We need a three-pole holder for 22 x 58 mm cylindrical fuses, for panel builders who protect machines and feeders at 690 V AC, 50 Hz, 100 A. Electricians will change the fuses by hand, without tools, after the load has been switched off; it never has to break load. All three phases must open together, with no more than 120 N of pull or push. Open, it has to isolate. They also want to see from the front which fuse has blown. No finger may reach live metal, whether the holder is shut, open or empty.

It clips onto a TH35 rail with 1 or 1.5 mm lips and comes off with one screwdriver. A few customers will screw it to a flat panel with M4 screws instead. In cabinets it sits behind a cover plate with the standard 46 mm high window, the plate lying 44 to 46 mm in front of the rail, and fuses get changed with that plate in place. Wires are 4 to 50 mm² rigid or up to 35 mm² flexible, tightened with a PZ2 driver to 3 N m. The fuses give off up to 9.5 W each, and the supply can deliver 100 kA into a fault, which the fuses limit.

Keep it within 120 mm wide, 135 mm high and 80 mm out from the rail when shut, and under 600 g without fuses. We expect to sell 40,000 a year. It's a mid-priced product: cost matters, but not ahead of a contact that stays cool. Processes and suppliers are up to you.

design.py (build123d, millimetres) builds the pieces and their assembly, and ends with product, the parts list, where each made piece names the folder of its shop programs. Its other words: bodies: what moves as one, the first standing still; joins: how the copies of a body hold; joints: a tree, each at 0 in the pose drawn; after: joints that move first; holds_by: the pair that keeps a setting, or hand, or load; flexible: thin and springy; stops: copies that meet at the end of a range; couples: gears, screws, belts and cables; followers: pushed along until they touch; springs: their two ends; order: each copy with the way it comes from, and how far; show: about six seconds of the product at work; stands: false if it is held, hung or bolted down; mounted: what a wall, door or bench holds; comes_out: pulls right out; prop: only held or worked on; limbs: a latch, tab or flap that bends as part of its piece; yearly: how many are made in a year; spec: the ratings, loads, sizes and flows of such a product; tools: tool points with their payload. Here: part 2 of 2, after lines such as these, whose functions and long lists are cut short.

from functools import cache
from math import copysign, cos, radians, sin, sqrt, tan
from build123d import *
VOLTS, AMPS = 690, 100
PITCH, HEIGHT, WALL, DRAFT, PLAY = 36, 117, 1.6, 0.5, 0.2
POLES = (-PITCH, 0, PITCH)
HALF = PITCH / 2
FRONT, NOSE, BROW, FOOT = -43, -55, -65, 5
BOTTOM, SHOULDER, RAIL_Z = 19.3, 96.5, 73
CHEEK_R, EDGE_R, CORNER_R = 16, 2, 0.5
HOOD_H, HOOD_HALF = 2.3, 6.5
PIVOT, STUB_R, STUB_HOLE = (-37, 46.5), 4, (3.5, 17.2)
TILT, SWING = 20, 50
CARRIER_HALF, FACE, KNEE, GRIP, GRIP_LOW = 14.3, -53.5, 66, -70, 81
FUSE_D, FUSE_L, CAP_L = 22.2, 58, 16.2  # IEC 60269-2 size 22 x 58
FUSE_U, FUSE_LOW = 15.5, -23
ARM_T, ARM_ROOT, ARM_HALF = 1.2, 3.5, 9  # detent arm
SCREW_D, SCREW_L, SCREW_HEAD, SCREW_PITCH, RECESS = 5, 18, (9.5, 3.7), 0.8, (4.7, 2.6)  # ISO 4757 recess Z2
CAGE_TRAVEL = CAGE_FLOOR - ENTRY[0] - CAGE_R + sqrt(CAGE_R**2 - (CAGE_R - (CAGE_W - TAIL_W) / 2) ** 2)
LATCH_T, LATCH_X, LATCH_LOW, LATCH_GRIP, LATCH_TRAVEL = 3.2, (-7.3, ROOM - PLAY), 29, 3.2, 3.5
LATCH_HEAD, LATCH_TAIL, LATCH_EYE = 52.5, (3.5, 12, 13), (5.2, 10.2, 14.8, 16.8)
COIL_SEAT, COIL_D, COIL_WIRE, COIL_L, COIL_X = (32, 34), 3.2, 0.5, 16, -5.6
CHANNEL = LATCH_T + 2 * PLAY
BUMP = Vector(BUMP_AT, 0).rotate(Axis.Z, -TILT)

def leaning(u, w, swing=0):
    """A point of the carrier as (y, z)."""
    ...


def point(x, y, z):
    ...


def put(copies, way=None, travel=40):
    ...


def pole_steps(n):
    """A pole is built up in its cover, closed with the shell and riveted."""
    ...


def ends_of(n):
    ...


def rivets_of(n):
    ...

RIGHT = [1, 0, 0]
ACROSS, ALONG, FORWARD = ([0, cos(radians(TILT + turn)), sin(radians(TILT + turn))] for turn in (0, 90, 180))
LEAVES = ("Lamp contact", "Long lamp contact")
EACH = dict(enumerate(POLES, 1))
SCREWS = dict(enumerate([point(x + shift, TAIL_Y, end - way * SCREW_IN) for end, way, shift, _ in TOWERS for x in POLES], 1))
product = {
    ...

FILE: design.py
    "bodies": {
        "housing": [f"{piece}-{n}" for piece in ("Cover", "Shell") for n in EACH],
        "carriers": [*(f"{piece}-{n}" for piece in ("Carrier", "Window", "Lamp board", *LEAVES) for n in EACH), "Link pin-1", "Link pin-2"],
        **{f"fuse {n}": [f"Fuse-{n}"] for n in EACH},
        "latch": ["Rail latch-1"],
        **{f"screw {k}": [f"Terminal screw-{k}"] for k in SCREWS},
        **{f"cage {k}": [f"Cage-{k}"] for k in SCREWS},
    },
    "joins": [
        *[[rivet, f"Shell-{n}", "press"] for n in EACH for rivet in rivets_of(n)],
        *[[f"Window-{n}", f"Lamp board-{n}", "snap"] for n in EACH],
        *[[f"{leaf}-{n}", f"Lamp board-{n}", "solder"] for n in EACH for leaf in LEAVES],
        *[[f"{end} clip-{n}", f"{end} bar-{n}", "weld"] for n in EACH for _, end, _ in ends_of(n)],  # ultrasonic, on the 10 x 12 lap: the jaws stay hard
        *[[f"Backing spring-{k}", f"{end} clip-{n}", "clamp"] for n in EACH for k, end, _ in ends_of(n)],
        *[[f"Link pin-{n}", f"Carrier-{k}", "press"] for n in (1, 2) for k in (n, n + 1)],
        *[[f"Pole connector-{3 * n - k}", half, "snap"] for n in (1, 2) for k in range(3) for half in (f"Shell-{n}", f"Cover-{n + 1}")],
    ],
    "joints": [
        {"name": "open", "type": "hinge", "on": "housing", "moves": "carriers", "at": point(0, *PIVOT), "axis": RIGHT, "range": [0, SWING],
         "holds_by": ["detent 1", "Shell-1"]},  # shut and open, by all three detents in both halves
        # A fuse lies loose only while the carrier is open; shut, the jaws grip it
        *[{"name": f"fuse {n}", "type": "slide", "on": "carriers", "moves": f"fuse {n}", "at": point(x, *leaning(FUSE_U, 0)),
           "axis": ALONG, "range": [0, FUSE_L], "after": {"open": SWING}, "comes_out": True, "holds_by": "hand"} for n, x in EACH.items()],
        {"name": "latch", "type": "slide", "on": "housing", "moves": "latch", "at": point(0, CHANNEL / 2, LATCH_HEAD),
         "axis": [0, 0, -1], "range": [0, LATCH_TRAVEL]},
        *[{"name": f"screw {k}", "type": "hinge", "on": "housing", "moves": f"screw {k}", "at": at, "axis": [0, 1, 0],
           "range": [0, 360 * CAGE_TRAVEL / SCREW_PITCH]} for k, at in SCREWS.items()],
        *[{"name": f"cage {k}", "type": "slide", "on": "housing", "moves": f"cage {k}", "at": at, "axis": [0, -1, 0],
           "range": [0, CAGE_TRAVEL]} for k, at in SCREWS.items()],
    ],
    "couples": [{"follows": f"cage {k}", "drive": f"screw {k}", "ratio": SCREW_PITCH / 360, "between": [f"Cage-{k}", f"Terminal screw-{k}"]} for k in SCREWS],
    "stops": [
        *[{"joint": "open", "at": at, "between": ["Carrier-1", "Shell-1"]} for at in (0, SWING)],  # each carrier meets both halves
        *[{"joint": f"fuse {n}", "at": 0, "between": [f"Fuse-{n}", f"Carrier-{n}"]} for n in EACH],
        *[{"joint": "latch", "at": at, "between": ["Rail latch-1", half]} for at, half in ((0, "Cover-2"), (LATCH_TRAVEL, "Shell-2"))],
        *[{"joint": f"cage {k}", "at": at, "between": [f"Cage-{k}", f"{other}-{n}"]}
          for n in EACH for k, end, _ in ends_of(n) for at, other in ((0, "Shell"), (CAGE_TRAVEL, f"{end} bar"))],
    ],
    "limbs": [{"name": f"detent {n}", "of": f"Carrier-{n}", "axis": [-1, 0, 0], "range": [0, 3.2], "at": point(x, *leaning(BUMP.X, ARM_ROOT - CORNER_R)),
               "box": [[BUMP.X - 2, BUMP.Y - 2, -HALF], [BUMP.X + 2, ARM_ROOT - CORNER_R, HALF]]} for n, x in EACH.items()],
    "followers": [{"joint": f"detent {n}", "between": [f"detent {n}", f"Shell-{n}"], "toward": -1} for n in EACH],
    "springs": [{"copy": "Latch spring-1", "from": ["housing", point(COIL_X, CHANNEL / 2, COIL_SEAT[1])],
                 "to": ["latch", point(COIL_X, CHANNEL / 2, COIL_SEAT[1] + COIL_L)]}],
    "order": [
        *pole_steps(1),
        *[step for n in (1, 2) for step in (put([*(f"Pole connector-{3 * n - k}" for k in range(3)), f"Link pin-{n}"], RIGHT),
                                            {"group": f"pole {n + 1}", "steps": pole_steps(n + 1)}, put([f"@pole {n + 1}"], RIGHT))],
    ],
    "show": [{"light": True, "seconds": 0.8}, {"light": False, "seconds": 0.2}, {"move": {"open": SWING}, "seconds": 1.2},
             {"move": {"fuse 2": 45}, "seconds": 0.9}, {"move": {"fuse 2": 0}, "seconds": 0.9}, {"move": {"open": 0}, "seconds": 1.2},
             {"move": {**{f"screw {k}": 1800 for k in SCREWS}, "latch": LATCH_TRAVEL}, "seconds": 1},
             {"move": {"latch": 0}, "seconds": 0.3}],
    "spec": {"volts": VOLTS, "amps": AMPS, "hz": 50, "ka": 100, "watts_lost": 33, "ip": 20, "grams": 680,  # with its fuses, and wired
             "size": [len(POLES) * PITCH, FOOT - GRIP, HEIGHT + 2 * HOOD_H],
             "mates": [["Shell-2", "DIN foot", point(6, 0, RAIL_Z), [0, -1, 0]], ["Upper clip-2", "holder 22x58"]],
             "swap": {"pull": [0, -1, 0], "grip": "Carrier-2", "release": "open", "live": False, "tools": False},
             "work": [{"drive": "screw 1", "by": "hand", "out": "cage 1", "travel": 10, "newtons": 2000}],
             "loads": [{"joint": "open", "newtons": 120}, {"joint": "screw 1", "newton_metres": 3}]},
    "stands": False,
    "mounted": [f"{piece}-{n}" for piece in ("Cover", "Shell") for n in EACH],
}
